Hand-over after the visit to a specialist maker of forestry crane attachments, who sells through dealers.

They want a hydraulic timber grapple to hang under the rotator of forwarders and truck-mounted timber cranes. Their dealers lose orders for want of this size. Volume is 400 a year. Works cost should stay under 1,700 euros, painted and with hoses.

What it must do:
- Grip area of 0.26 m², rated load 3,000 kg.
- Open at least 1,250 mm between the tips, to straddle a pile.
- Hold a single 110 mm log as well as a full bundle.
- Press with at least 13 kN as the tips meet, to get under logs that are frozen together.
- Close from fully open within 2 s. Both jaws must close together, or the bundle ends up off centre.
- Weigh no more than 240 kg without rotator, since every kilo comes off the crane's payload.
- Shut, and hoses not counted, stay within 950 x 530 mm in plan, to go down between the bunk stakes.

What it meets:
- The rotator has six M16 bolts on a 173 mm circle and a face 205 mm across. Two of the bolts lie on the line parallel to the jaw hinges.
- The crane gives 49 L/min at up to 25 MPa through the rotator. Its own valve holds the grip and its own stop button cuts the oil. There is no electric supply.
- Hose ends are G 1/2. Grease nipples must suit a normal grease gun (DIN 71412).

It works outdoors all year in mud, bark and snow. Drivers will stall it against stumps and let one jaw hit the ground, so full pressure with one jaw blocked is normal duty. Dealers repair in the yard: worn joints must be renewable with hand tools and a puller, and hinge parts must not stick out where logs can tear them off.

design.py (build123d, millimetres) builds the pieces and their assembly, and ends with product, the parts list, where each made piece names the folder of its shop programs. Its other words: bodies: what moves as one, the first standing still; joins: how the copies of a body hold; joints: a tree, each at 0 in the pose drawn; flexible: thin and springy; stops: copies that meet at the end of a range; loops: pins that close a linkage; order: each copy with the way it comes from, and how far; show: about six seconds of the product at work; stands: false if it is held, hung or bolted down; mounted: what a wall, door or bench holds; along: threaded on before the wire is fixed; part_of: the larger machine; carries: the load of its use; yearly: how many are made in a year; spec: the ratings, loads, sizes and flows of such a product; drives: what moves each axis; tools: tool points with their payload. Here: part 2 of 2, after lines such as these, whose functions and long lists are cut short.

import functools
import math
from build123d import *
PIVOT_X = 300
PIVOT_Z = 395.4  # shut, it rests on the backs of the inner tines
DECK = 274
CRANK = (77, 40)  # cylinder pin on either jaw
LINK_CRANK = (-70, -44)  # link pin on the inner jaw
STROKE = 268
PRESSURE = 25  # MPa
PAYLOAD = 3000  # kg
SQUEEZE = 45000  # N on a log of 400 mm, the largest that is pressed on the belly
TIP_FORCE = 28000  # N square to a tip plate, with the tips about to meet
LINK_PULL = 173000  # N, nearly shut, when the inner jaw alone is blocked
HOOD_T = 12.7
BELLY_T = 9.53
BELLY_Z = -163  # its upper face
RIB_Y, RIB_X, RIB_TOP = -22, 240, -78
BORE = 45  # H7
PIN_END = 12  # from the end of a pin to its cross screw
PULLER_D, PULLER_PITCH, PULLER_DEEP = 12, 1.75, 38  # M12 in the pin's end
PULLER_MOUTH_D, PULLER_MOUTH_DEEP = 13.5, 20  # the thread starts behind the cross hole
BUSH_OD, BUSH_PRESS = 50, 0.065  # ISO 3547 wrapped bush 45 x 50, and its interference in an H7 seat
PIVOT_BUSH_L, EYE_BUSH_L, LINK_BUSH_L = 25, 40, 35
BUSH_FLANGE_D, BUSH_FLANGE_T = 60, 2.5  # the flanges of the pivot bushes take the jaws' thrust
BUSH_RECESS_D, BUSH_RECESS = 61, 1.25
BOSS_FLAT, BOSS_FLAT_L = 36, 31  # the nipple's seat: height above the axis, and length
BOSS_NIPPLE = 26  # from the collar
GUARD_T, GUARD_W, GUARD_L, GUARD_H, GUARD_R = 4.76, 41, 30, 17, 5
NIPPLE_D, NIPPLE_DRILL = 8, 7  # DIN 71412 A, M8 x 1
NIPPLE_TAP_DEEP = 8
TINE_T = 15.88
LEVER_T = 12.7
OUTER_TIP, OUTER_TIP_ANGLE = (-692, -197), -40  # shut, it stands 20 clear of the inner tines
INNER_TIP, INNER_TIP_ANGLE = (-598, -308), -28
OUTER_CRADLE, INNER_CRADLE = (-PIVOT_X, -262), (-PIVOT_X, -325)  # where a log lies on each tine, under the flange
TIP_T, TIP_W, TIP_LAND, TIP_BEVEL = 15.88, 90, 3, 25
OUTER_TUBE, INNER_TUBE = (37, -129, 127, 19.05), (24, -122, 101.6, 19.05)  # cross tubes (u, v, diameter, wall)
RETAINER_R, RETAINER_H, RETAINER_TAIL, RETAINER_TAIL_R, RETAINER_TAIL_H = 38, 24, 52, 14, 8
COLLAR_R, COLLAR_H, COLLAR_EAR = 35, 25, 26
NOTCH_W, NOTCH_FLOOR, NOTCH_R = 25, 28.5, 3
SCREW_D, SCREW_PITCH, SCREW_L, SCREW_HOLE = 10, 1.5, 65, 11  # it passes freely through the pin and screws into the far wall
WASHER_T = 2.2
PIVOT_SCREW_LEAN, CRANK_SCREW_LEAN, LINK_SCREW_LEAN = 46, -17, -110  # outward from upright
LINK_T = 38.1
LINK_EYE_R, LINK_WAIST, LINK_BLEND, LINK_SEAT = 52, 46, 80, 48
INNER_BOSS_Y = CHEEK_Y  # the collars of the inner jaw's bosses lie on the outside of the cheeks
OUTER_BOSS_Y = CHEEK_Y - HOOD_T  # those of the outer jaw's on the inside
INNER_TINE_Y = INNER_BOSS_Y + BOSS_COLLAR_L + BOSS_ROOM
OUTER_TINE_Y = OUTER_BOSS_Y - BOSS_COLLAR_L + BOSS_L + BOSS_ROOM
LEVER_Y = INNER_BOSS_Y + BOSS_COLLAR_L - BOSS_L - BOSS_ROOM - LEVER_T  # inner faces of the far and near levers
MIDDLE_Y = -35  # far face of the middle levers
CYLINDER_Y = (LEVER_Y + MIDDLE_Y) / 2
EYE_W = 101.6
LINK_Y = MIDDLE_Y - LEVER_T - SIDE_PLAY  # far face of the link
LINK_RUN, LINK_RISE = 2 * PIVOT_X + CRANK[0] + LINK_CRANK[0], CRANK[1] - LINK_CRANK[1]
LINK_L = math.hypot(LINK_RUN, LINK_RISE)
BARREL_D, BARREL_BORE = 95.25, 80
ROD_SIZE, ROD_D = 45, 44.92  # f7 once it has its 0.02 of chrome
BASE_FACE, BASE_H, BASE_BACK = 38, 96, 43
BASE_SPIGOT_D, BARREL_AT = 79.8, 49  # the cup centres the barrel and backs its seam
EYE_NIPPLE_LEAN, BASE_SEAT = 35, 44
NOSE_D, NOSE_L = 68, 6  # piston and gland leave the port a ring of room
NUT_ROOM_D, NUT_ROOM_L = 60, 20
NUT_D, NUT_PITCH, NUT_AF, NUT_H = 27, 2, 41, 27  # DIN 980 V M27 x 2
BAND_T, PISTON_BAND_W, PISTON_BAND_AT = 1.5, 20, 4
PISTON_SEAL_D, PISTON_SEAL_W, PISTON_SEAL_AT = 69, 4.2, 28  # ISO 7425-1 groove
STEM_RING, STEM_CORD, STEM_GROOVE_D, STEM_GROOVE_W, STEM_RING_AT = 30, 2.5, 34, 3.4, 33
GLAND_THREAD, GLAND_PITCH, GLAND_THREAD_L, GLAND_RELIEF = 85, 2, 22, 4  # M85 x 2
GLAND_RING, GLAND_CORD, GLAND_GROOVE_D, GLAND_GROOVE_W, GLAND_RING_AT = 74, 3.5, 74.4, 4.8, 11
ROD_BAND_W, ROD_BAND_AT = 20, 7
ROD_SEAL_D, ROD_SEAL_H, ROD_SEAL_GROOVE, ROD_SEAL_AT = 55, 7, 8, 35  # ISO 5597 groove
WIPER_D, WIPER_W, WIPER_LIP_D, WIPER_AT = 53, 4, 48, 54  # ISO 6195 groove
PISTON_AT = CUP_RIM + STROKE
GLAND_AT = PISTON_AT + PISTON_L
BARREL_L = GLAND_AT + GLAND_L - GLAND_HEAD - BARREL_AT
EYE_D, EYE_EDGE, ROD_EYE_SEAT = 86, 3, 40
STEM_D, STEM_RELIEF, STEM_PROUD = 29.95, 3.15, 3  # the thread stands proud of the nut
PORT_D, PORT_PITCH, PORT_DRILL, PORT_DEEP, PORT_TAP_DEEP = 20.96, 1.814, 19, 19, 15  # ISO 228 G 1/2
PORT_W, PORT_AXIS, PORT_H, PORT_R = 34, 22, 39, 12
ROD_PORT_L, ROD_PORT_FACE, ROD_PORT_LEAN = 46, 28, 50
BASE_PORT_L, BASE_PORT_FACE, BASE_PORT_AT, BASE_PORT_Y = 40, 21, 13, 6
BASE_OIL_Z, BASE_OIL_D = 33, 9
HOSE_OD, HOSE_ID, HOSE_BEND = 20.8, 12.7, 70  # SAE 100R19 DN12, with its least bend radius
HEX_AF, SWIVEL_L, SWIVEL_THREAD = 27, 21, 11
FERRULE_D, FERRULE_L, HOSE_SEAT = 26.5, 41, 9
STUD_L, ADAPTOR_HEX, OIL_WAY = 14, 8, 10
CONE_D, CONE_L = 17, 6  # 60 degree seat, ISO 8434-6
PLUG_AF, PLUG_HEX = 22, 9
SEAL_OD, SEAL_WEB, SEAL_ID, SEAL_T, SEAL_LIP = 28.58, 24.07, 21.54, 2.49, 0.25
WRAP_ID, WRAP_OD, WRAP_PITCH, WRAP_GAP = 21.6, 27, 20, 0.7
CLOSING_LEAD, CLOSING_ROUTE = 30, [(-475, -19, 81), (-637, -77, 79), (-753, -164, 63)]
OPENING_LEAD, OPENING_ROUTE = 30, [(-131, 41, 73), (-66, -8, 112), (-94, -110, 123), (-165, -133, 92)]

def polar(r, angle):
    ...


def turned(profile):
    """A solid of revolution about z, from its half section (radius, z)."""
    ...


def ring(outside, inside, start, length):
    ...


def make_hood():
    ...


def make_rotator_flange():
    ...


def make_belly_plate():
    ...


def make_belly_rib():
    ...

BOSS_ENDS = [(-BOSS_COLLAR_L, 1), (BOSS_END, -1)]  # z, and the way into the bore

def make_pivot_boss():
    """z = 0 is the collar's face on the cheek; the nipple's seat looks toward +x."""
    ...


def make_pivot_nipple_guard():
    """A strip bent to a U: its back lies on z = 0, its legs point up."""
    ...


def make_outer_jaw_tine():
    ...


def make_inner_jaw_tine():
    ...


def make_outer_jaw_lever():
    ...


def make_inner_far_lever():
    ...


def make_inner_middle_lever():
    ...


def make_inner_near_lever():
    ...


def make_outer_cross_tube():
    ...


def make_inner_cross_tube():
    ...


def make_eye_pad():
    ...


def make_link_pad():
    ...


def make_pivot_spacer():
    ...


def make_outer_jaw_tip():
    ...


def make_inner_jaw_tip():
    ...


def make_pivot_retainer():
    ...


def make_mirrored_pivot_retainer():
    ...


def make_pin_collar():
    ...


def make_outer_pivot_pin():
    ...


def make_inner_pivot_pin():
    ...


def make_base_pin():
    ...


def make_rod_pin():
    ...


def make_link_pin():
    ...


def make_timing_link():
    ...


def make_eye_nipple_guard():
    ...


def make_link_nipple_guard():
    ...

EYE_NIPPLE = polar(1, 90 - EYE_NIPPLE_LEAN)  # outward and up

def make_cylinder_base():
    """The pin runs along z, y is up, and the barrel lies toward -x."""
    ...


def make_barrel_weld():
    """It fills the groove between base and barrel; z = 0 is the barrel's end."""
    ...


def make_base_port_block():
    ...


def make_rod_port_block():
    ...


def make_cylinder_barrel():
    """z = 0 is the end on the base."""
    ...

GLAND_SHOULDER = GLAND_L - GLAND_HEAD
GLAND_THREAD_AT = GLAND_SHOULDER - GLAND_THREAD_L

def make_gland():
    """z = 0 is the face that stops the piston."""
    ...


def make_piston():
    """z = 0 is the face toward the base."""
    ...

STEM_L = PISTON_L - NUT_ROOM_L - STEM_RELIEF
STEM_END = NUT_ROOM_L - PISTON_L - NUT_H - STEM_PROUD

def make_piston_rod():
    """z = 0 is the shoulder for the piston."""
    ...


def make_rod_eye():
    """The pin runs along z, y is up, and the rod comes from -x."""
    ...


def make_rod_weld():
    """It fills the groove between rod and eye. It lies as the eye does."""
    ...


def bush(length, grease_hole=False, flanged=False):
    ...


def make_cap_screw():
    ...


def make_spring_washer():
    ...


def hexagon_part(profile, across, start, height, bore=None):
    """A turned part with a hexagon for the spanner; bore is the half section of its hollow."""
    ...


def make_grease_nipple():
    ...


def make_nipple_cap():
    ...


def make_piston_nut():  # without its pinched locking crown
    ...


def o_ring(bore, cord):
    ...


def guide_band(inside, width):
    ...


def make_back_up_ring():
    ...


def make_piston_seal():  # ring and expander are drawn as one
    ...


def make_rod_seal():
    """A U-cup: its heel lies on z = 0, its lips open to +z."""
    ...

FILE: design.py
def make_wiper():
    r, lip = ROD_D / 2, WIPER_LIP_D / 2
    return turned([(r + 0.5, 0), (WIPER_D / 2, 0), (WIPER_D / 2, WIPER_W), (lip, WIPER_W), (lip - 0.3, 7), (r, 7), (r, 6), (r + 0.5, 3)])


ADAPTOR_L = SEAL_T + ADAPTOR_HEX + STUD_L  # from the port's face to the end of the free stud
SWIVEL_AT = ADAPTOR_L - SWIVEL_THREAD  # and to the rim of the swivel nut


def make_port_adaptor():
    """z = 0 is the port's face."""
    r, foot = PORT_D / 2, SEAL_T - STUD_L
    return hexagon_part([(0, foot), (r - 1, foot), (r, foot + 1), (r, ADAPTOR_L - 1), (r - 1, ADAPTOR_L), (0, ADAPTOR_L)], HEX_AF, SEAL_T, ADAPTOR_HEX,
                        [(0, foot), (OIL_WAY / 2, foot), (OIL_WAY / 2, ADAPTOR_L - CONE_L), (CONE_D / 2, ADAPTOR_L), (0, ADAPTOR_L)])


def make_hose_plug():
    """z = 0 is the rim of the swivel nut that it is screwed into."""
    r, neck = PORT_D / 2, SWIVEL_THREAD - STUD_L - 2
    return hexagon_part([(0, neck - 1), (r, neck - 1), (r, SWIVEL_THREAD - 1), (r - 1, SWIVEL_THREAD), (0, SWIVEL_THREAD)], PLUG_AF, neck - PLUG_HEX, PLUG_HEX,
                        [(0, SWIVEL_THREAD - CONE_L - 1), (OIL_WAY / 2, SWIVEL_THREAD - CONE_L), (CONE_D / 2, SWIVEL_THREAD), (0, SWIVEL_THREAD)])


HOSE_END_L = SWIVEL_L + FERRULE_L


def make_hose_end():  # the nut turns on its cone; they are drawn as one
    """Swivel nut, cone and crimped ferrule; z = 0 is the nut's rim."""
    r, neck, cone = FERRULE_D / 2, SWIVEL_L + 5, SWIVEL_THREAD - CONE_L
    outside = [(0, 1), (11, 1), (11, neck), (r - 1, neck), (r, neck + 1), (r, HOSE_END_L - 1), (r - 1, HOSE_END_L), (0, HOSE_END_L)]
    inside = [(0, 0), (PORT_D / 2, 0), (PORT_D / 2, SWIVEL_THREAD + 1), (CONE_D / 2, SWIVEL_THREAD + 1), (CONE_D / 2, SWIVEL_THREAD), (OIL_WAY / 2, cone), (OIL_WAY / 2 - 0.5, cone),
              (OIL_WAY / 2 - 0.5, SWIVEL_L + HOSE_SEAT), (HOSE_OD / 2 + 0.05, SWIVEL_L + HOSE_SEAT), (HOSE_OD / 2 + 0.05, HOSE_END_L), (0, HOSE_END_L)]
    return hexagon_part(outside, HEX_AF, 0, SWIVEL_L, inside)


def hose_axis(port, lead, route):
    """The free length of a hose: straight out of its port for lead, then arcs that run smoothly through the route."""
    start = port.from_local_coords((0, 0, SWIVEL_AT + HOSE_END_L))
    with BuildLine() as axis:
        run = Line(start, start + port.z_dir * lead)
        for point in route:
            run = TangentArc(run @ 1, point, tangent=run % 1)
    return axis.wire()


def hose(axis):
    held = FERRULE_L - HOSE_SEAT  # inside each ferrule
    path = Wire([Edge.make_line(axis @ 0 - (axis % 0) * held, axis @ 0), *axis.edges(), Edge.make_line(axis @ 1, axis @ 1 + (axis % 1) * held)])
    with BuildPart() as piece:
        with BuildSketch(Plane(path @ 0, z_dir=path % 0)):
            Circle(HOSE_OD / 2)
            Circle(HOSE_ID / 2, mode=Mode.SUBTRACT)
        sweep(path=path)
    return piece.part


def spiral_wrap(axis):
    """A plastic strip wound round the hose, with a fine gap between its turns."""
    length, steps = axis.length, 8
    count = round(length / WRAP_PITCH) - 1
    pitch = (length - 1) / (count + 1)
    width = pitch - WRAP_GAP

    def point(k, ahead, d):
        s = (1 + ahead + k * pitch / steps) / length
        way = axis % s
        across = way.cross(Vector(0, 0, 1)).normalized()
        a, b = polar(d / 2, 360 * k / steps)
        return axis @ s + across * a + way.cross(across) * b

    turns = [[Edge.make_spline([point(j, ahead, d) for j in range(k, k + steps + 1)], parameters=list(range(steps + 1)), scale=False,
                               tangents=[(point(j + 0.01, ahead, d) - point(j, ahead, d)) * 100 for j in (k, k + steps)])
              for ahead, d in ((0, WRAP_ID), (0, WRAP_OD), (width, WRAP_OD), (width, WRAP_ID))] for k in range(0, count * steps, steps)]
    skin = [Face.make_surface_from_curves(a, b) for rails in turns for a, b in zip(rails, rails[1:] + rails[:1])]
    skin += [Face.make_surface_from_curves(Edge.make_line(rails[0] @ t, rails[1] @ t), Edge.make_line(rails[3] @ t, rails[2] @ t)) for rails, t in ((turns[0], 0), (turns[-1], 1))]
    with BuildPart() as wrap:
        add(Solid(Shell(skin)).fix(), clean=False)
    return wrap.part


# The two ports and the hoses' free ends, from the base pin; z points out of each port, and back into each hose.
ROD_PORT_WAY = Vector(0, *polar(1, 90 - ROD_PORT_LEAN))
CLOSING_PORT = Plane((-BASE_PORT_AT - BASE_PORT_FACE, BASE_PORT_Y, BASE_H / 2 + PORT_AXIS), x_dir=(0, 1, 0), z_dir=(-1, 0, 0))
OPENING_PORT = Plane(Vector(ROD_PORT_FACE - GLAND_AT, 0, 0) + ROD_PORT_WAY * (BARREL_D / 2 + PORT_AXIS), x_dir=ROD_PORT_WAY.cross(Vector(1, 0, 0)), z_dir=(1, 0, 0))
CLOSING_AXIS = hose_axis(CLOSING_PORT, CLOSING_LEAD, CLOSING_ROUTE)
OPENING_AXIS = hose_axis(OPENING_PORT, OPENING_LEAD, OPENING_ROUTE)
CLOSING_TAIL, OPENING_TAIL = (Plane(axis @ 1 + (axis % 1) * HOSE_END_L, z_dir=-(axis % 1)) for axis in (CLOSING_AXIS, OPENING_AXIS))

# ---------------------------------------------------------------- places
OUTER, INNER = 1, -1  # the side on which each jaw hangs
SIDES = (1, -1)  # far, near
UP = Vector(0, 0, 1)
FRAME = Pos(0, 0, PIVOT_Z)


def spot(jaw, at, y):
    return Vector(jaw * (PIVOT_X + at[0]), y, PIVOT_Z + at[1])


def flat_on(jaw, y, thickness):
    """A jaw's plate between y and y + thickness."""
    return Location(Plane(spot(jaw, (0, 0), y + thickness / 2), x_dir=(jaw, 0, 0), z_dir=(0, -jaw, 0)).offset(-thickness / 2))


def on_pin(jaw, at, y, way, lean=0):
    """A round piece on a jaw's pin: z runs from y toward way, and x leans outward from upright."""
    out, up = polar(1, 90 - lean)
    return Location(Plane(spot(jaw, at, y), x_dir=(jaw * out, 0, up), z_dir=(0, way, 0)))


def tip_on(jaw, at, angle):
    run, rise = polar(1, angle)
    return Location(Plane(spot(jaw, at, 0), x_dir=(jaw * run, 0, rise), z_dir=(-jaw * rise, 0, run)))


def toward_x(x, y=0, z=0):
    """Stands a piece on the face that looks toward +x."""
    return Location(Plane((x, y, z), x_dir=(0, 1, 0), z_dir=(1, 0, 0)))


BOSSES = [on_pin(INNER, (0, 0), s * INNER_BOSS_Y, -s) for s in SIDES] + [on_pin(OUTER, (0, 0), s * OUTER_BOSS_Y, s) for s in SIDES]
RETAINERS = [on_pin(jaw, (0, 0), s * (y + TINE_T), s, PIVOT_SCREW_LEAN) for jaw, y in ((INNER, INNER_TINE_Y), (OUTER, OUTER_TINE_Y)) for s in SIDES]  # the middle two are mirrored
COLLARS = [on_pin(INNER, LINK_CRANK, -LEVER_Y - LEVER_T, -1, LINK_SCREW_LEAN), on_pin(INNER, CRANK, MIDDLE_Y - LEVER_T, -1, CRANK_SCREW_LEAN), on_pin(OUTER, CRANK, -LEVER_Y - LEVER_T, -1, CRANK_SCREW_LEAN)]
CROSSINGS = [at * Pos(0, 0, RETAINER_H - PIN_END) for at in RETAINERS] + [at * Pos(0, 0, COLLAR_H / 2) for at in COLLARS]  # where each screw meets its pin's axis
PINS = [at * Pos(0, 0, PIN_END) * Rot(180, 0, 0) for at in CROSSINGS]
SCREWS = [at * toward_x(NOTCH_FLOOR + WASHER_T) for at in CROSSINGS]
LINK = Location(Plane(spot(INNER, LINK_CRANK, LINK_Y), x_dir=(LINK_RUN, 0, LINK_RISE), z_dir=(0, -1, 0)))
LINK_SEATS = [LINK * Location(Plane((x, LINK_SEAT, LINK_T / 2), x_dir=(way, 0, 0), z_dir=(0, 1, 0))) for x, way in ((0, -1), (LINK_L, 1))]
CYLINDER = Pos(spot(OUTER, CRANK, CYLINDER_Y))
BASE, ROD_EYE = (Location(Plane(spot(jaw, CRANK, CYLINDER_Y), x_dir=(jaw, 0, 0), z_dir=(0, -jaw, 0))) for jaw in (OUTER, INNER))
EYE_SEATS = [at * Location(Plane(Vector(EYE_NIPPLE) * height, x_dir=(0, 0, 1), z_dir=EYE_NIPPLE)) for at, height in ((BASE, BASE_SEAT), (ROD_EYE, ROD_EYE_SEAT))]
NIPPLES = [at * toward_x(BOSS_FLAT, 0, BOSS_NIPPLE) for at in BOSSES] + LINK_SEATS + EYE_SEATS


def on_axis(s, way=1):
    """A turned piece on the cylinder's axis, s from the base pin."""
    return CYLINDER * Location(Plane((-s, 0, 0), x_dir=ROD_PORT_WAY, z_dir=(-way, 0, 0)))


PORTS = [CYLINDER * Location(port) for port in (CLOSING_PORT, OPENING_PORT)]
TAILS = [CYLINDER * Location(tail) for tail in (CLOSING_TAIL, OPENING_TAIL)]

if __name__ == "__main__":
    boss, guard, collar = make_pivot_boss(), make_pivot_nipple_guard(), make_pin_collar()
    retainer, mirrored_retainer = make_pivot_retainer(), make_mirrored_pivot_retainer()
    outer_tine, inner_tine, outer_lever = make_outer_jaw_tine(), make_inner_jaw_tine(), make_outer_jaw_lever()
    eye_pad, link_pad, spacer = make_eye_pad(), make_link_pad(), make_pivot_spacer()
    link_guard, eye_guard = make_link_nipple_guard(), make_eye_nipple_guard()
    inner_pin, outer_pin, screw, washer = make_inner_pivot_pin(), make_outer_pivot_pin(), make_cap_screw(), make_spring_washer()
    pivot_bush, eye_bush, link_bush = bush(PIVOT_BUSH_L, flanged=True), bush(EYE_BUSH_L), bush(LINK_BUSH_L, grease_hole=True)
    nipple, cap = make_grease_nipple(), make_nipple_cap()
    adaptor, hose_end, plug = make_port_adaptor(), make_hose_end(), make_hose_plug()
    seal_ring, seal_lip = ring(SEAL_OD, SEAL_WEB, 0, SEAL_T), ring(SEAL_WEB, SEAL_ID, -SEAL_LIP, SEAL_T + 2 * SEAL_LIP)
    assembly = Compound(children=[
        FRAME * make_hood(),  # Hood-1
        FRAME * Pos(0, 0, DECK) * make_rotator_flange(),  # Rotator flange-1
        FRAME * Pos(0, 0, BELLY_Z - BELLY_T) * make_belly_plate(),  # Belly plate-1
        FRAME * Location(Plane.XZ.offset(-RIB_Y - BELLY_T / 2)) * make_belly_rib(),  # Belly rib-1
        *[at * boss for at in BOSSES],  # Pivot boss
        *[at * Location(Plane((BOSS_FLAT + GUARD_H / 2, 0, HOOD_T + GUARD_L), x_dir=(0, 1, 0), z_dir=(0, 0, -1))) * guard for at in BOSSES],  # Pivot nipple guard
        *[at * Location(Plane((0, 0, z + way * (BUSH_RECESS - BUSH_FLANGE_T)), x_dir=(0, way, 0), z_dir=(0, 0, way))) * pivot_bush for at in BOSSES for z, way in BOSS_ENDS],  # Pivot bush
        on_pin(INNER, INNER_TUBE, 0, 1) * make_inner_cross_tube(),  # Inner cross tube-1
        flat_on(INNER, LEVER_Y, LEVER_T) * make_inner_far_lever(),  # Inner far lever-1
        flat_on(INNER, MIDDLE_Y - LEVER_T, LEVER_T) * make_inner_middle_lever(),  # Inner middle lever-1
        flat_on(INNER, -LEVER_Y - LEVER_T, LEVER_T) * make_inner_near_lever(),  # Inner near lever-1
        *[flat_on(INNER, y, TINE_T) * inner_tine for y in (INNER_TINE_Y, -INNER_TINE_Y - TINE_T)],  # Inner jaw tine
        tip_on(INNER, INNER_TIP, INNER_TIP_ANGLE) * make_inner_jaw_tip(),  # Inner jaw tip-1
        on_pin(OUTER, OUTER_TUBE, 0, 1) * make_outer_cross_tube(),  # Outer cross tube-1
        *[flat_on(OUTER, y, LEVER_T) * outer_lever for y in (LEVER_Y, MIDDLE_Y - LEVER_T, -LEVER_Y - LEVER_T)],  # Outer jaw lever
        *[flat_on(OUTER, y, TINE_T) * outer_tine for y in (OUTER_TINE_Y, -OUTER_TINE_Y - TINE_T)],  # Outer jaw tine
        tip_on(OUTER, OUTER_TIP, OUTER_TIP_ANGLE) * make_outer_jaw_tip(),  # Outer jaw tip-1
        *[on_pin(OUTER, (0, 0), s * (LEVER_Y + LEVER_T), s) * spacer for s in SIDES],  # Pivot spacer
        *[on_pin(jaw, CRANK, y, way) * eye_pad for jaw in (INNER, OUTER) for y, way in ((LEVER_Y, -1), (MIDDLE_Y, 1))],  # Eye pad
        *[on_pin(jaw, at, -LEVER_Y, 1) * link_pad for jaw, at in ((INNER, LINK_CRANK), (OUTER, CRANK))],  # Link pad
        *[at * retainer for at in (RETAINERS[0], RETAINERS[3])],  # Pivot retainer
        *[at * mirrored_retainer for at in (RETAINERS[1], RETAINERS[2])],  # Mirrored pivot retainer
        *[at * collar for at in COLLARS],  # Pin collar
        *[at * inner_pin for at in PINS[:2]],  # Inner pivot pin
        *[at * outer_pin for at in PINS[2:4]],  # Outer pivot pin
        PINS[4] * make_link_pin(),  # Link pin-1
        PINS[5] * make_rod_pin(),  # Rod pin-1
        PINS[6] * make_base_pin(),  # Base pin-1
        *[at * screw for at in SCREWS],  # Cross screw
        *[at * Pos(0, 0, -WASHER_T) * washer for at in SCREWS],  # Spring washer
        LINK * make_timing_link(),  # Timing link-1
        *[at * link_guard for at in LINK_SEATS],  # Link nipple guard
        *[LINK * Pos(x, 0, (LINK_T - LINK_BUSH_L) / 2) * link_bush for x in (0, LINK_L)],  # Link bush
        BASE * make_cylinder_base(),  # Cylinder base-1
        *[at * eye_guard for at in EYE_SEATS],  # Eye nipple guard
        CYLINDER * Pos(-BASE_PORT_AT, BASE_PORT_Y, BASE_H / 2) * Rot(0, 0, 180) * make_base_port_block(),  # Base port block-1
        on_axis(BARREL_AT) * make_cylinder_barrel(),  # Cylinder barrel-1
        on_axis(BARREL_AT) * make_barrel_weld(),  # Barrel weld-1
        CYLINDER * Location(Plane(Vector(-GLAND_AT, 0, 0) + ROD_PORT_WAY * (BARREL_D / 2), x_dir=(1, 0, 0), z_dir=ROD_PORT_WAY)) * make_rod_port_block(),  # Rod port block-1
        on_axis(GLAND_AT) * make_gland(),  # Gland-1
        on_axis(GLAND_AT + GLAND_RING_AT + GLAND_GROOVE_W / 2) * o_ring(GLAND_RING, GLAND_CORD),  # Gland O-ring-1
        on_axis(GLAND_AT + GLAND_RING_AT + GLAND_GROOVE_W) * make_back_up_ring(),  # Back-up ring-1
        on_axis(GLAND_AT + ROD_BAND_AT) * guide_band(ROD_SIZE, ROD_BAND_W),  # Rod guide band-1
        on_axis(GLAND_AT + ROD_SEAL_AT + ROD_SEAL_GROOVE, -1) * make_rod_seal(),  # Rod seal-1
        on_axis(GLAND_AT + WIPER_AT) * make_wiper(),  # Wiper-1
        on_axis(GLAND_AT) * make_piston_rod(),  # Piston rod-1
        ROD_EYE * make_rod_eye(),  # Rod eye-1
        ROD_EYE * make_rod_weld(),  # Rod weld-1
        on_axis(PISTON_AT) * make_piston(),  # Piston-1
        on_axis(PISTON_AT + NUT_ROOM_L - NUT_H) * make_piston_nut(),  # Piston nut-1
        on_axis(PISTON_AT + PISTON_SEAL_AT) * make_piston_seal(),  # Piston seal-1
        on_axis(PISTON_AT + PISTON_BAND_AT) * guide_band(BARREL_BORE - 2 * BAND_T, PISTON_BAND_W),  # Piston guide band-1
        on_axis(PISTON_AT + STEM_RING_AT + STEM_GROOVE_W / 2) * o_ring(STEM_RING, STEM_CORD),  # Piston O-ring-1
        *[at * Pos(0, 0, z) * eye_bush for at in (BASE, ROD_EYE) for z in (1 - EYE_W / 2, EYE_W / 2 - EYE_BUSH_L - 1)],  # Eye bush
        *[at * nipple for at in NIPPLES],  # Grease nipple
        *[at * cap for at in NIPPLES],  # Nipple cap
        *[at * seal_ring for at in PORTS],  # Bonded seal ring
        *[at * seal_lip for at in PORTS],  # Bonded seal lip
        *[at * adaptor for at in PORTS],  # Port adaptor
        *[at * hose_end for at in (PORTS[0] * Pos(0, 0, SWIVEL_AT), TAILS[0])],  # Closing hose end
        *[at * hose_end for at in (PORTS[1] * Pos(0, 0, SWIVEL_AT), TAILS[1])],  # Opening hose end
        CYLINDER * hose(CLOSING_AXIS),  # Closing hose-1
        CYLINDER * hose(OPENING_AXIS),  # Opening hose-1
        CYLINDER * spiral_wrap(CLOSING_AXIS),  # Closing hose wrap-1
        CYLINDER * spiral_wrap(OPENING_AXIS),  # Opening hose wrap-1
        *[at * plug for at in TAILS],  # Hose plug
    ])


def copies(name, *numbers):
    return [f"{name}-{n}" for n in numbers]


def made(name, finish, material="structural steel S355", **more):
    return {name: {"folder": name.lower().replace(" ", "_"), "material": material, "finish": finish, **more}}


def thread(male, d, pitch, start, end):
    return {"male": male, "d": d, "pitch": pitch, "from": list(start), "to": list(end)}


def nipple_thread(at, out):
    return thread(False, NIPPLE_D, 1, at, Vector(at) - Vector(out) * NIPPLE_TAP_DEEP)


def welds(piece, *others):
    return [[piece, other, "weld"] for other in others]


def put(names, way=None, travel=0):
    step = {"put": [names] if isinstance(names, str) else names}
    return {**step, "from": [round(v, 4) for v in way], "travel": travel} if way is not None else step


def in_place(names, how):
    return {**put(names), "in_place": how}


def lock(n):
    """The cross screw of pin n, with its washer; it is set with thread lock."""
    way = Plane(SCREWS[n - 1]).z_dir
    return [put(f"Spring washer-{n}", way, 20), put(f"Cross screw-{n}", way, SCREW_L + 15)]


def grease(*numbers):
    return [put(f"{name}-{n}", Plane(NIPPLES[n - 1]).z_dir, 25) for n in numbers for name in ("Grease nipple", "Nipple cap")]


YELLOW, BLACK = "#fdc500 paint", "#14161c paint"
FAR, NEAR, LEFT, RIGHT, DOWN = (0, 1, 0), (0, -1, 0), (-1, 0, 0), (1, 0, 0), (0, 0, -1)
PUSH = round(PRESSURE * math.pi * BARREL_BORE**2 / 4, -2)
PIN_THREAD = [thread(False, PULLER_D, PULLER_PITCH, (0, 0, PULLER_MOUTH_DEEP), (0, 0, PULLER_DEEP))]
RETAINER_THREAD, COLLAR_THREAD = ([thread(False, SCREW_D, SCREW_PITCH, (-BORE / 2, 0, z), (-r, 0, z))] for r, z in ((RETAINER_R, RETAINER_H - PIN_END), (COLLAR_R, COLLAR_H / 2)))
WELD_METAL = {"bought": "MAG welding wire 1.2 mm, ISO 14341-A G 46 4 M21 4Si1, as laid", "material": "steel", "finish": BLACK}
SWIVEL = {"material": "zinc steel", "finish": "zinc steel", "grams": 150, "threads": [thread(False, PORT_D, PORT_PITCH, (0, 0, 0), (0, 0, SWIVEL_THREAD))]}
CLOSING_HOSE, OPENING_HOSE = (f"hydraulic hose assembly DN12 SAE 100R19, bend radius {HOSE_BEND}, 2 x G 1/2 swivel with 60 degree sealing cone, {round(axis.length + 2 * HOSE_END_L, -1):.0f} mm, 280 bar" for axis in (CLOSING_AXIS, OPENING_AXIS))
BONDED_SEAL = "bonded sealing washer for G 1/2, steel ring with a nitrile lip, 400 bar"
BIMETAL = {"material": "steel lined with bronze", "finish": "bronze"}
STRONG_PLATE = "wear steel 450 HB"
CRADLES = [("Outer", OUTER, OUTER_CRADLE, OUTER_TINE_Y), ("Inner", INNER, INNER_CRADLE, INNER_TINE_Y)]
INNER_JAW = ["Inner cross tube-1", "Inner far lever-1", "Inner middle lever-1", "Inner near lever-1", *copies("Inner jaw tine", 1, 2), "Inner jaw tip-1", *copies("Eye pad", 1, 2), "Link pad-1",
             "Pivot retainer-1", "Mirrored pivot retainer-1", *copies("Pin collar", 1, 2), *copies("Inner pivot pin", 1, 2), "Link pin-1", "Rod pin-1",
             *copies("Cross screw", 1, 2, 5, 6), *copies("Spring washer", 1, 2, 5, 6)]
OUTER_JAW = ["Outer cross tube-1", *copies("Outer jaw lever", 1, 2, 3), *copies("Outer jaw tine", 1, 2), "Outer jaw tip-1", *copies("Pivot spacer", 1, 2), *copies("Eye pad", 3, 4), "Link pad-2",
             "Pivot retainer-2", "Mirrored pivot retainer-2", "Pin collar-3", *copies("Outer pivot pin", 1, 2), "Base pin-1", *copies("Cross screw", 3, 4, 7), *copies("Spring washer", 3, 4, 7)]

product = {
    "name": "Hydraulic timber grapple, 0.26 m2",
    "yearly": 400,
    "pieces": {
        **made("Hood", YELLOW),
        **made("Rotator flange", "bright steel", inside=YELLOW),
        **made("Belly plate", YELLOW),
        **made("Belly rib", YELLOW),
        **made("Pivot boss", YELLOW, threads=[nipple_thread((BOSS_FLAT, 0, BOSS_NIPPLE), RIGHT)]),
        **made("Pivot nipple guard", YELLOW, "mild steel S235"),
        **made("Inner cross tube", BLACK),
        **made("Inner far lever", BLACK, STRONG_PLATE),  # S700 is usual for the levers and the link
        **made("Inner middle lever", BLACK, STRONG_PLATE),
        **made("Inner near lever", BLACK, STRONG_PLATE),
        **made("Inner jaw tine", BLACK, STRONG_PLATE),
        **made("Inner jaw tip", BLACK, STRONG_PLATE),
        **made("Outer cross tube", BLACK),
        **made("Outer jaw lever", BLACK, STRONG_PLATE),
        **made("Outer jaw tine", BLACK, STRONG_PLATE),
        **made("Outer jaw tip", BLACK, STRONG_PLATE),
        **made("Pivot spacer", BLACK),

        **made("Eye pad", BLACK),
        **made("Link pad", BLACK),
        **made("Pivot retainer", BLACK, "cast steel", threads=RETAINER_THREAD),
        **made("Mirrored pivot retainer", BLACK, "cast steel", threads=RETAINER_THREAD),
        **made("Pin collar", BLACK, "cast steel", threads=COLLAR_THREAD),
        **made("Inner pivot pin", "blackened steel", "alloy steel 42CrMo4", threads=PIN_THREAD),
        **made("Outer pivot pin", "blackened steel", "alloy steel 42CrMo4", threads=PIN_THREAD),
        **made("Link pin", "blackened steel", "alloy steel 42CrMo4", threads=PIN_THREAD),
        **made("Rod pin", "blackened steel", "alloy steel 42CrMo4", threads=PIN_THREAD),
        **made("Base pin", "blackened steel", "alloy steel 42CrMo4", threads=PIN_THREAD),
        **made("Timing link", BLACK, STRONG_PLATE, threads=[nipple_thread((x, LINK_SEAT, LINK_T / 2), FAR) for x in (0, LINK_L)]),
        **made("Link nipple guard", BLACK, "mild steel S235"),
        **made("Cylinder base", BLACK, threads=[nipple_thread(Vector(EYE_NIPPLE) * BASE_SEAT, EYE_NIPPLE)]),
        **made("Eye nipple guard", BLACK, "mild steel S235"),
        **made("Base port block", BLACK, threads=[thread(False, PORT_D, PORT_PITCH, (BASE_PORT_FACE, 0, PORT_AXIS), (BASE_PORT_FACE - PORT_TAP_DEEP, 0, PORT_AXIS))]),
        **made("Rod port block", BLACK, threads=[thread(False, PORT_D, PORT_PITCH, (ROD_PORT_FACE, 0, PORT_AXIS), (ROD_PORT_FACE - PORT_TAP_DEEP, 0, PORT_AXIS))]),
        **made("Cylinder barrel", BLACK, threads=[thread(False, GLAND_THREAD, GLAND_PITCH, (0, 0, BARREL_L), (0, 0, BARREL_L - GLAND_THREAD_L))]),
        **made("Gland", BLACK, "steel C45", threads=[thread(True, GLAND_THREAD, GLAND_PITCH, (0, 0, GLAND_THREAD_AT), (0, 0, GLAND_SHOULDER - GLAND_RELIEF))]),  # screwed home with thread lock
        **made("Piston", "bright steel", "steel C45"),
        **made("Piston rod", "chrome", "case-hardening steel 16MnCr5", threads=[thread(True, NUT_D, NUT_PITCH, (0, 0, STEM_END), (0, 0, -STEM_L - STEM_RELIEF))]),
        **made("Rod eye", BLACK, threads=[nipple_thread(Vector(EYE_NIPPLE) * ROD_EYE_SEAT, EYE_NIPPLE)]),
        "Barrel weld": {**WELD_METAL, "grams": 141},
        "Rod weld": {**WELD_METAL, "grams": 163},
        "Pivot bush": {"bought": "wrapped bimetal flanged bush 45 x 50 x 25, flange 60 x 2.5, ISO 3547, bronze on steel, with grease pockets", "grams": 89, **BIMETAL},
        "Eye bush": {"bought": "wrapped bimetal bush 45 x 50 x 40, ISO 3547, bronze on steel, with grease pockets", "grams": 116, **BIMETAL},
        "Link bush": {"bought": "wrapped bimetal bush 45 x 50 x 35, ISO 3547, bronze on steel, with grease pockets and hole", "grams": 101, **BIMETAL},
        "Cross screw": {"bought": f"ISO4762 M{SCREW_D}x{SCREW_L}", "finish": "zinc steel"},
        "Spring washer": {"bought": "spring washer M10, DIN 127 B", "material": "spring steel", "finish": "zinc steel", "grams": 2.5},
        "Grease nipple": {"bought": "cone-head grease nipple M8 x 1, DIN 71412 A", "material": "zinc steel", "finish": "zinc steel", "grams": 4.4, "threads": [thread(True, NIPPLE_D, 1, (0, 0, -5.5), (0, 0, 0))]},
        "Nipple cap": {"bought": "dust cap for DIN 71412 grease nipples", "material": "TPE", "finish": "#e2261c plastic", "grams": 0.5},
        "Piston nut": {"bought": "all-metal self-locking hexagon nut M27x2, DIN 980 V, class 10", "material": "steel", "finish": "zinc steel", "grams": 180, "threads": [thread(False, NUT_D, NUT_PITCH, (0, 0, 0), (0, 0, NUT_H))]},
        "Piston seal": {"bought": "hydraulic piston seal 80 x 69 x 4.2, polyurethane ring on an NBR expander, 400 bar", "material": "TPU", "finish": "blue", "grams": 6},
        "Piston guide band": {"bought": "guide band 20 x 1.5, bronze-filled PTFE, cut for an 80 mm bore", "material": "PTFE", "finish": "brown plastic", "grams": 22, "flexible": True},
        "Rod guide band": {"bought": "guide band 20 x 1.5, bronze-filled PTFE, cut for a 45 mm rod", "material": "PTFE", "finish": "brown plastic", "grams": 13, "flexible": True},
        "Rod seal": {"bought": "hydraulic rod seal 45 x 55 x 7, polyurethane u-cup, 400 bar", "material": "TPU", "finish": "blue", "grams": 5.28},
        "Wiper": {"bought": "rod wiper 45 x 53 x 4/7, polyurethane", "material": "TPU", "finish": "black", "grams": 3},
        "Gland O-ring": {"bought": "ORING 74x3.5", "material": "rubber NBR"},
        "Back-up ring": {"bought": "spiral back-up ring 74.4 x 80 x 1.4, ISO 3601-4 T1", "material": "PTFE", "finish": "white plastic", "grams": 2, "flexible": True},
        "Piston O-ring": {"bought": "ORING 30x2.5", "material": "rubber NBR"},
        "Bonded seal ring": {"bought": BONDED_SEAL, "material": "zinc steel", "finish": "zinc steel", "grams": 3.62},
        "Bonded seal lip": {"bought": BONDED_SEAL, "material": "rubber NBR", "finish": "black", "grams": 0.3},
        "Port adaptor": {"bought": "hydraulic adaptor G 1/2 x G 1/2 male, 60 degree cone, 350 bar", "material": "zinc steel", "finish": "zinc steel", "grams": 85,
                         "threads": [thread(True, PORT_D, PORT_PITCH, (0, 0, SEAL_T - STUD_L), (0, 0, SEAL_T)), thread(True, PORT_D, PORT_PITCH, (0, 0, ADAPTOR_L - STUD_L), (0, 0, ADAPTOR_L))]},
        "Closing hose end": {"bought": CLOSING_HOSE, **SWIVEL},
        "Closing hose": {"bought": CLOSING_HOSE, "material": "rubber with wire braid", "finish": "black", "grams": 480, "flexible": True},
        "Opening hose end": {"bought": OPENING_HOSE, **SWIVEL},
        "Opening hose": {"bought": OPENING_HOSE, "material": "rubber with wire braid", "finish": "black", "grams": 320, "flexible": True},
        "Closing hose wrap": {"bought": "spiral hose guard for DN12 hose, 27 outside, cut from the coil, long", "material": "HDPE", "finish": "#fdd000 plastic", "grams": 125},
        "Opening hose wrap": {"bought": "spiral hose guard for DN12 hose, 27 outside, cut from the coil, short", "material": "HDPE", "finish": "#fdd000 plastic", "grams": 80},
        "Hose plug": {"bought": "hydraulic blanking plug G 1/2 male, 60 degree cone, 350 bar", "material": "zinc steel", "finish": "zinc steel", "grams": 65,
                      "threads": [thread(True, PORT_D, PORT_PITCH, (0, 0, SWIVEL_THREAD - STUD_L), (0, 0, SWIVEL_THREAD))]},
    },
    "bodies": {
        "frame": ["Hood-1"],
        "outer jaw": OUTER_JAW,
        "inner jaw": INNER_JAW,
        "link": ["Timing link-1", *copies("Link nipple guard", 1, 2), *copies("Link bush", 1, 2), *copies("Grease nipple", 5, 6), *copies("Nipple cap", 5, 6)],
        # The hoses lie plugged, as shipped, and ride with the barrel; in service they bend up to the rotator
        "barrel": ["Cylinder base-1", "Eye nipple guard-1", "Base port block-1", "Cylinder barrel-1", "Barrel weld-1", "Rod port block-1", "Gland-1", "Gland O-ring-1", "Back-up ring-1", "Rod guide band-1", "Rod seal-1", "Wiper-1",
                   *copies("Eye bush", 1, 2), "Grease nipple-7", "Nipple cap-7", "Closing hose-1", "Opening hose-1", "Closing hose wrap-1", "Opening hose wrap-1",
                   *[c for name in ("Bonded seal ring", "Bonded seal lip", "Port adaptor", "Closing hose end", "Opening hose end", "Hose plug") for c in copies(name, 1, 2)]],
        "rod": ["Piston rod-1", "Rod eye-1", "Rod weld-1", "Eye nipple guard-2", "Piston-1", "Piston nut-1", "Piston seal-1", "Piston guide band-1", "Piston O-ring-1", *copies("Eye bush", 3, 4), "Grease nipple-8", "Nipple cap-8"],
    },
    # Welds are MAG. Frame and jaws are welded in jigs that hold bosses, levers and pads on mandrels and between gauge faces, and are then bored in line.
    # Fillets are 6 to 8, on both sides and all round; 8 outside and 6 inside at the cross tubes' ends; 6 round the port blocks;
    # 4 on the link pads and the bosses' collars; 3 on the guards and round the flange. Their beads aren't drawn
    # The ears of the pin collars stand past the edges of the levers, and their ends aren't welded.
    # The grooves of barrel and rod are welded right through. Wear plate, castings and the rod are preheated, the wear plate to 150 C only.
    "joins": [
        *welds("Hood-1", "Rotator flange-1", "Belly plate-1", *copies("Pivot boss", 1, 2, 3, 4)),
        *welds("Belly plate-1", "Belly rib-1"),
        *[[f"Pivot boss-{n}", f"Pivot nipple guard-{n}", "weld"] for n in (1, 2, 3, 4)],
        *welds("Inner cross tube-1", "Inner far lever-1", "Inner middle lever-1", "Inner near lever-1", *copies("Inner jaw tine", 1, 2)),
        *welds("Inner jaw tine-1", "Inner jaw tip-1", "Pivot retainer-1"),
        *welds("Inner jaw tine-2", "Inner jaw tip-1", "Mirrored pivot retainer-1"),
        *welds("Inner far lever-1", "Eye pad-1"),
        *welds("Inner middle lever-1", "Eye pad-2", "Pin collar-2"),
        *welds("Inner near lever-1", "Link pad-1", "Pin collar-1"),
        *welds("Outer cross tube-1", *copies("Outer jaw lever", 1, 2, 3), *copies("Outer jaw tine", 1, 2)),
        *welds("Outer jaw tine-1", "Outer jaw tip-1", "Mirrored pivot retainer-2"),
        *welds("Outer jaw tine-2", "Outer jaw tip-1", "Pivot retainer-2"),
        *welds("Outer jaw lever-1", "Eye pad-3", "Pivot spacer-1"),
        *welds("Outer jaw lever-2", "Eye pad-4"),
        *welds("Outer jaw lever-3", "Link pad-2", "Pivot spacer-2", "Pin collar-3"),
        *welds("Timing link-1", *copies("Link nipple guard", 1, 2)),
        *welds("Cylinder base-1", "Cylinder barrel-1", "Base port block-1", "Eye nipple guard-1"),
        *welds("Barrel weld-1", "Cylinder base-1", "Cylinder barrel-1"),
        *welds("Cylinder barrel-1", "Rod port block-1"),
        *welds("Rod eye-1", "Piston rod-1", "Eye nipple guard-2"),
        *welds("Rod weld-1", "Rod eye-1", "Piston rod-1"),
        *[[f"Pivot bush-{n}", f"Pivot boss-{(n + 1) // 2}", "press"] for n in range(1, 9)],
        *[[f"Link bush-{n}", "Timing link-1", "press"] for n in (1, 2)],
        *[[f"Eye bush-{n}", "Cylinder base-1" if n < 3 else "Rod eye-1", "press"] for n in (1, 2, 3, 4)],
        ["Rod seal-1", "Gland-1", "press"],  # it is folded into its groove and sits by the preload of its lips
        *[[f"{name} hose end-{n}", f"{name} hose-1", "crimp"] for name in ("Closing", "Opening") for n in (1, 2)],
        *[[f"Nipple cap-{n}", f"Grease nipple-{n}", "snap"] for n in range(1, 9)],
    ],
    "joints": [
        {"name": "outer pivot", "type": "hinge", "on": "frame", "moves": "outer jaw", "at": list(spot(OUTER, (0, 0), 0)), "axis": NEAR},
        {"name": "inner pivot", "type": "hinge", "on": "frame", "moves": "inner jaw", "at": list(spot(INNER, (0, 0), 0)), "axis": FAR},
        {"name": "base eye", "type": "hinge", "on": "outer jaw", "moves": "barrel", "at": list(spot(OUTER, CRANK, CYLINDER_Y)), "axis": FAR},
        {"name": "link eye", "type": "hinge", "on": "outer jaw", "moves": "link", "at": list(spot(OUTER, CRANK, LINK_Y - LINK_T / 2)), "axis": FAR},
        {"name": "grip", "type": "slide", "on": "barrel", "moves": "rod", "at": list(on_axis(GLAND_AT).position), "axis": LEFT, "range": [-STROKE, 0]},
    ],
    "loops": [
        {"between": ["rod", "inner jaw"], "at": list(spot(INNER, CRANK, CYLINDER_Y)), "axis": FAR},
        {"between": ["link", "inner jaw"], "at": list(spot(INNER, LINK_CRANK, LINK_Y - LINK_T / 2)), "axis": FAR},
    ],
    "stops": [{"joint": "grip", "at": 0, "between": ["Piston-1", "Gland-1"]}, {"joint": "grip", "at": -STROKE, "between": ["Piston-1", "Cylinder base-1"]}],
    # Supply: the crane's oil, 49 L/min at 25 MPa, through the rotator. The closing hose feeds the base port, the opening hose the rod port.
    # The crane's valve holds the grip and its stop button cuts the oil; the grapple has no wiring, brake or sensor.
    "drives": [{"joint": "grip", "by": ["Cylinder barrel-1", "Piston rod-1"], "rated": PUSH, "peak": PUSH, "speed": 160}],  # closing; it opens with 86 kN at 240 mm/s
    "tools": [{"on": f"{name} jaw tine-1", "at": list(spot(jaw, at, y)), "payload_kg": PAYLOAD / 2} for name, jaw, at, y in CRADLES],
    "order": [
        put("Hood-1"),
        put("Rotator flange-1", UP, 40),
        *[put(f"Pivot boss-{n}", way, 70) for n, way in ((1, FAR), (2, NEAR), (3, NEAR), (4, FAR))],
        put(copies("Pivot nipple guard", 1, 2, 3, 4), UP, 30),
        {"group": "belly", "steps": [put("Belly plate-1"), put("Belly rib-1", UP, 100)]},
        put("@belly", DOWN, 150),
        put(copies("Pivot bush", 1, 4, 6, 7), FAR, 40),
        put(copies("Pivot bush", 2, 3, 5, 8), NEAR, 40),
        *grease(1, 2, 3, 4),
        {"group": "link", "steps": [put("Timing link-1"), put(copies("Link nipple guard", 1, 2), UP, 30), put(copies("Link bush", 1, 2), NEAR, 45), *grease(5, 6)]},
        {"group": "inner jaw", "steps": [
            put("Inner cross tube-1"),
            {"group": "inner middle", "steps": [put("Inner middle lever-1"), put("Eye pad-2", FAR, 20), put("Pin collar-2", NEAR, 30)]},
            put("@inner middle", NEAR, 180),
            {"group": "inner far", "steps": [put("Inner far lever-1"), put("Eye pad-1", NEAR, 20)]},
            put("@inner far", FAR, 100),
            {"group": "inner near", "steps": [put("Inner near lever-1"), put("Link pad-1", FAR, 20), put("Pin collar-1", NEAR, 30)]},
            put("@inner near", NEAR, 100),
            put("Inner jaw tine-1", FAR, 30), put("Inner jaw tine-2", NEAR, 30), put("Inner jaw tip-1", DOWN, 100),
            put("Pivot retainer-1", FAR, 30), put("Mirrored pivot retainer-1", NEAR, 30),
            put("@link", UP, 150), put("Link pin-1", NEAR, 180), *lock(5)]},
        {"put": ["@inner jaw"], "path": [[-20, 0, -42], [-900, 0, 0]]},
        put("Inner pivot pin-1", FAR, 130), put("Inner pivot pin-2", NEAR, 130), *lock(1), *lock(2),
        {"group": "outer jaw", "steps": [
            put("Outer cross tube-1"),
            {"group": "outer middle", "steps": [put("Outer jaw lever-2"), put("Eye pad-4", FAR, 20)]},
            put("@outer middle", NEAR, 200),
            {"group": "outer far", "steps": [put("Outer jaw lever-1"), put("Eye pad-3", NEAR, 20), put("Pivot spacer-1", FAR, 40)]},
            put("@outer far", FAR, 130),
            {"group": "outer near", "steps": [put("Outer jaw lever-3"), put("Link pad-2", FAR, 20), put("Pivot spacer-2", NEAR, 40), put("Pin collar-3", NEAR, 30)]},
            put("@outer near", NEAR, 130),
            put("Outer jaw tine-1", FAR, 30), put("Outer jaw tine-2", NEAR, 30), put("Outer jaw tip-1", DOWN, 100),
            put("Mirrored pivot retainer-2", FAR, 30), put("Pivot retainer-2", NEAR, 30)]},
        {"put": ["@outer jaw"], "path": [[80, 0, -95], [0, 0, -400]]},
        put("Outer pivot pin-1", FAR, 160), put("Outer pivot pin-2", NEAR, 160), *lock(3), *lock(4),
        {"group": "cylinder", "steps": [
            put("Cylinder barrel-1"), put("Rod port block-1", ROD_PORT_WAY, 30), put("Cylinder base-1", RIGHT, 30), in_place("Barrel weld-1", "poured"),
            put("Base port block-1", UP, 30), put("Eye nipple guard-1", Plane(EYE_SEATS[0]).z_dir, 30),
            {"group": "rod", "steps": [
                put("Piston rod-1"), put("Rod eye-1", LEFT, 30), in_place("Rod weld-1", "poured"), put("Eye nipple guard-2", Plane(EYE_SEATS[1]).z_dir, 30),
                {"group": "gland", "steps": [put("Gland-1"), in_place("Rod guide band-1", "wound"), put("Rod seal-1", LEFT, 40), put("Wiper-1", LEFT, 20),
                                             in_place("Back-up ring-1", "wound"), put("Gland O-ring-1", RIGHT, 30)]},
                put("@gland", RIGHT, 130),
                {"group": "piston", "steps": [put("Piston-1"), put("Piston O-ring-1", LEFT, 30), put("Piston seal-1", LEFT, 40), in_place("Piston guide band-1", "wound")]},
                put("@piston", RIGHT, 70), put("Piston nut-1", RIGHT, 40)]},
            put("@rod", LEFT, 120),
            put(copies("Eye bush", 1, 4), FAR, 50), put(copies("Eye bush", 2, 3), NEAR, 50), *grease(7, 8),
            put(["Bonded seal ring-1", "Bonded seal lip-1"], LEFT, 20), put("Port adaptor-1", LEFT, 30),
            put(["Bonded seal ring-2", "Bonded seal lip-2"], RIGHT, 20), put("Port adaptor-2", RIGHT, 30)]},
        {"put": ["@cylinder"], "path": [[0, 0, 100], [900, 0, 0]]},
        put("Base pin-1", NEAR, 260), put("Rod pin-1", NEAR, 200), *lock(6), *lock(7),
        {"group": "closing hose", "steps": [put("Closing hose-1"), {"put": ["Closing hose wrap-1"], "along": "Closing hose-1"},
                                            put("Closing hose end-1", RIGHT, 50), put("Closing hose end-2", CLOSING_AXIS % 1, 50), put("Hose plug-1", CLOSING_AXIS % 1, 30)]},
        {"put": ["@closing hose"], "path": [[-20, 0, 0], [0, 0, 40], [-700, 0, 0]]},
        {"group": "opening hose", "steps": [put("Opening hose-1"), {"put": ["Opening hose wrap-1"], "along": "Opening hose-1"},
                                            put("Opening hose end-1", LEFT, 50), put("Opening hose end-2", OPENING_AXIS % 1, 50), put("Hose plug-2", OPENING_AXIS % 1, 30)]},
        {"put": ["@opening hose"], "path": [[20, 0, 0], [0, 0, 25], [400, 0, 0]]},
    ],
    "show": [{"move": {"grip": -STROKE}, "seconds": 2}, {"move": {"grip": -100}, "seconds": 1.5}, {"move": {"grip": -160}, "seconds": 1}, {"move": {"grip": 0}, "seconds": 1.5}],
    "stands": False,
    "mounted": ["Rotator flange-1"],
    "part_of": "forestry crane",
    "carries": [{"on": [*copies("Outer jaw tine", 1, 2), *copies("Inner jaw tine", 1, 2)], "newtons": round(PAYLOAD * 9.81, -2)}],
    "spec": {
        "grams": 190000,
        "use": "forestry crane, outdoor",
        "mates": [["Rotator flange-1", "PCD 173"]],
        "loads": [{"in": "Cylinder barrel-1", "bar": 10 * PRESSURE},
                  {"on": "Belly plate-1", "newtons": SQUEEZE, "way": list(UP), "at": [0, RIB_Y, PIVOT_Z + BELLY_Z - BELLY_T]},
                  *[{"on": f"{name} jaw tine-{n}", "newtons": SQUEEZE / 2, "way": DOWN, "at": list(spot(jaw, at, s * (y + TINE_T / 2)))}
                    for name, jaw, at, y in CRADLES for n, s in zip((1, 2), SIDES)],
                  *[{"on": f"{name} jaw tip-1", "newtons": TIP_FORCE, "way": list(-tip.z_dir), "at": list(tip.from_local_coords((TIP_W / 2, 0, TIP_T)))}
                    for name, tip in (("Outer", Plane(tip_on(OUTER, OUTER_TIP, OUTER_TIP_ANGLE))), ("Inner", Plane(tip_on(INNER, INNER_TIP, INNER_TIP_ANGLE))))],
                  {"on": "Timing link-1", "newtons": LINK_PULL, "way": list(-Plane(LINK).x_dir), "at": list((LINK * Pos(-BUSH_OD / 2, 0, LINK_T / 2)).position)}],
        "work": [{"drive": "grip", "by": "fluid", "out": "outer pivot", "travel": 104, "rated": PUSH}],
        "flows": [{"of": "hydraulic oil", "bar": 10 * PRESSURE, "in": list((tail * Pos(0, 0, SWIVEL_L)).position), "out": list(room.position), "bore": BASE_OIL_D - 1}
                  for tail, room in zip(TAILS, (on_axis(PISTON_AT / 2), on_axis(GLAND_AT) * Pos((NOSE_D + BARREL_BORE) / 4, 0, 0)))],
    },
}
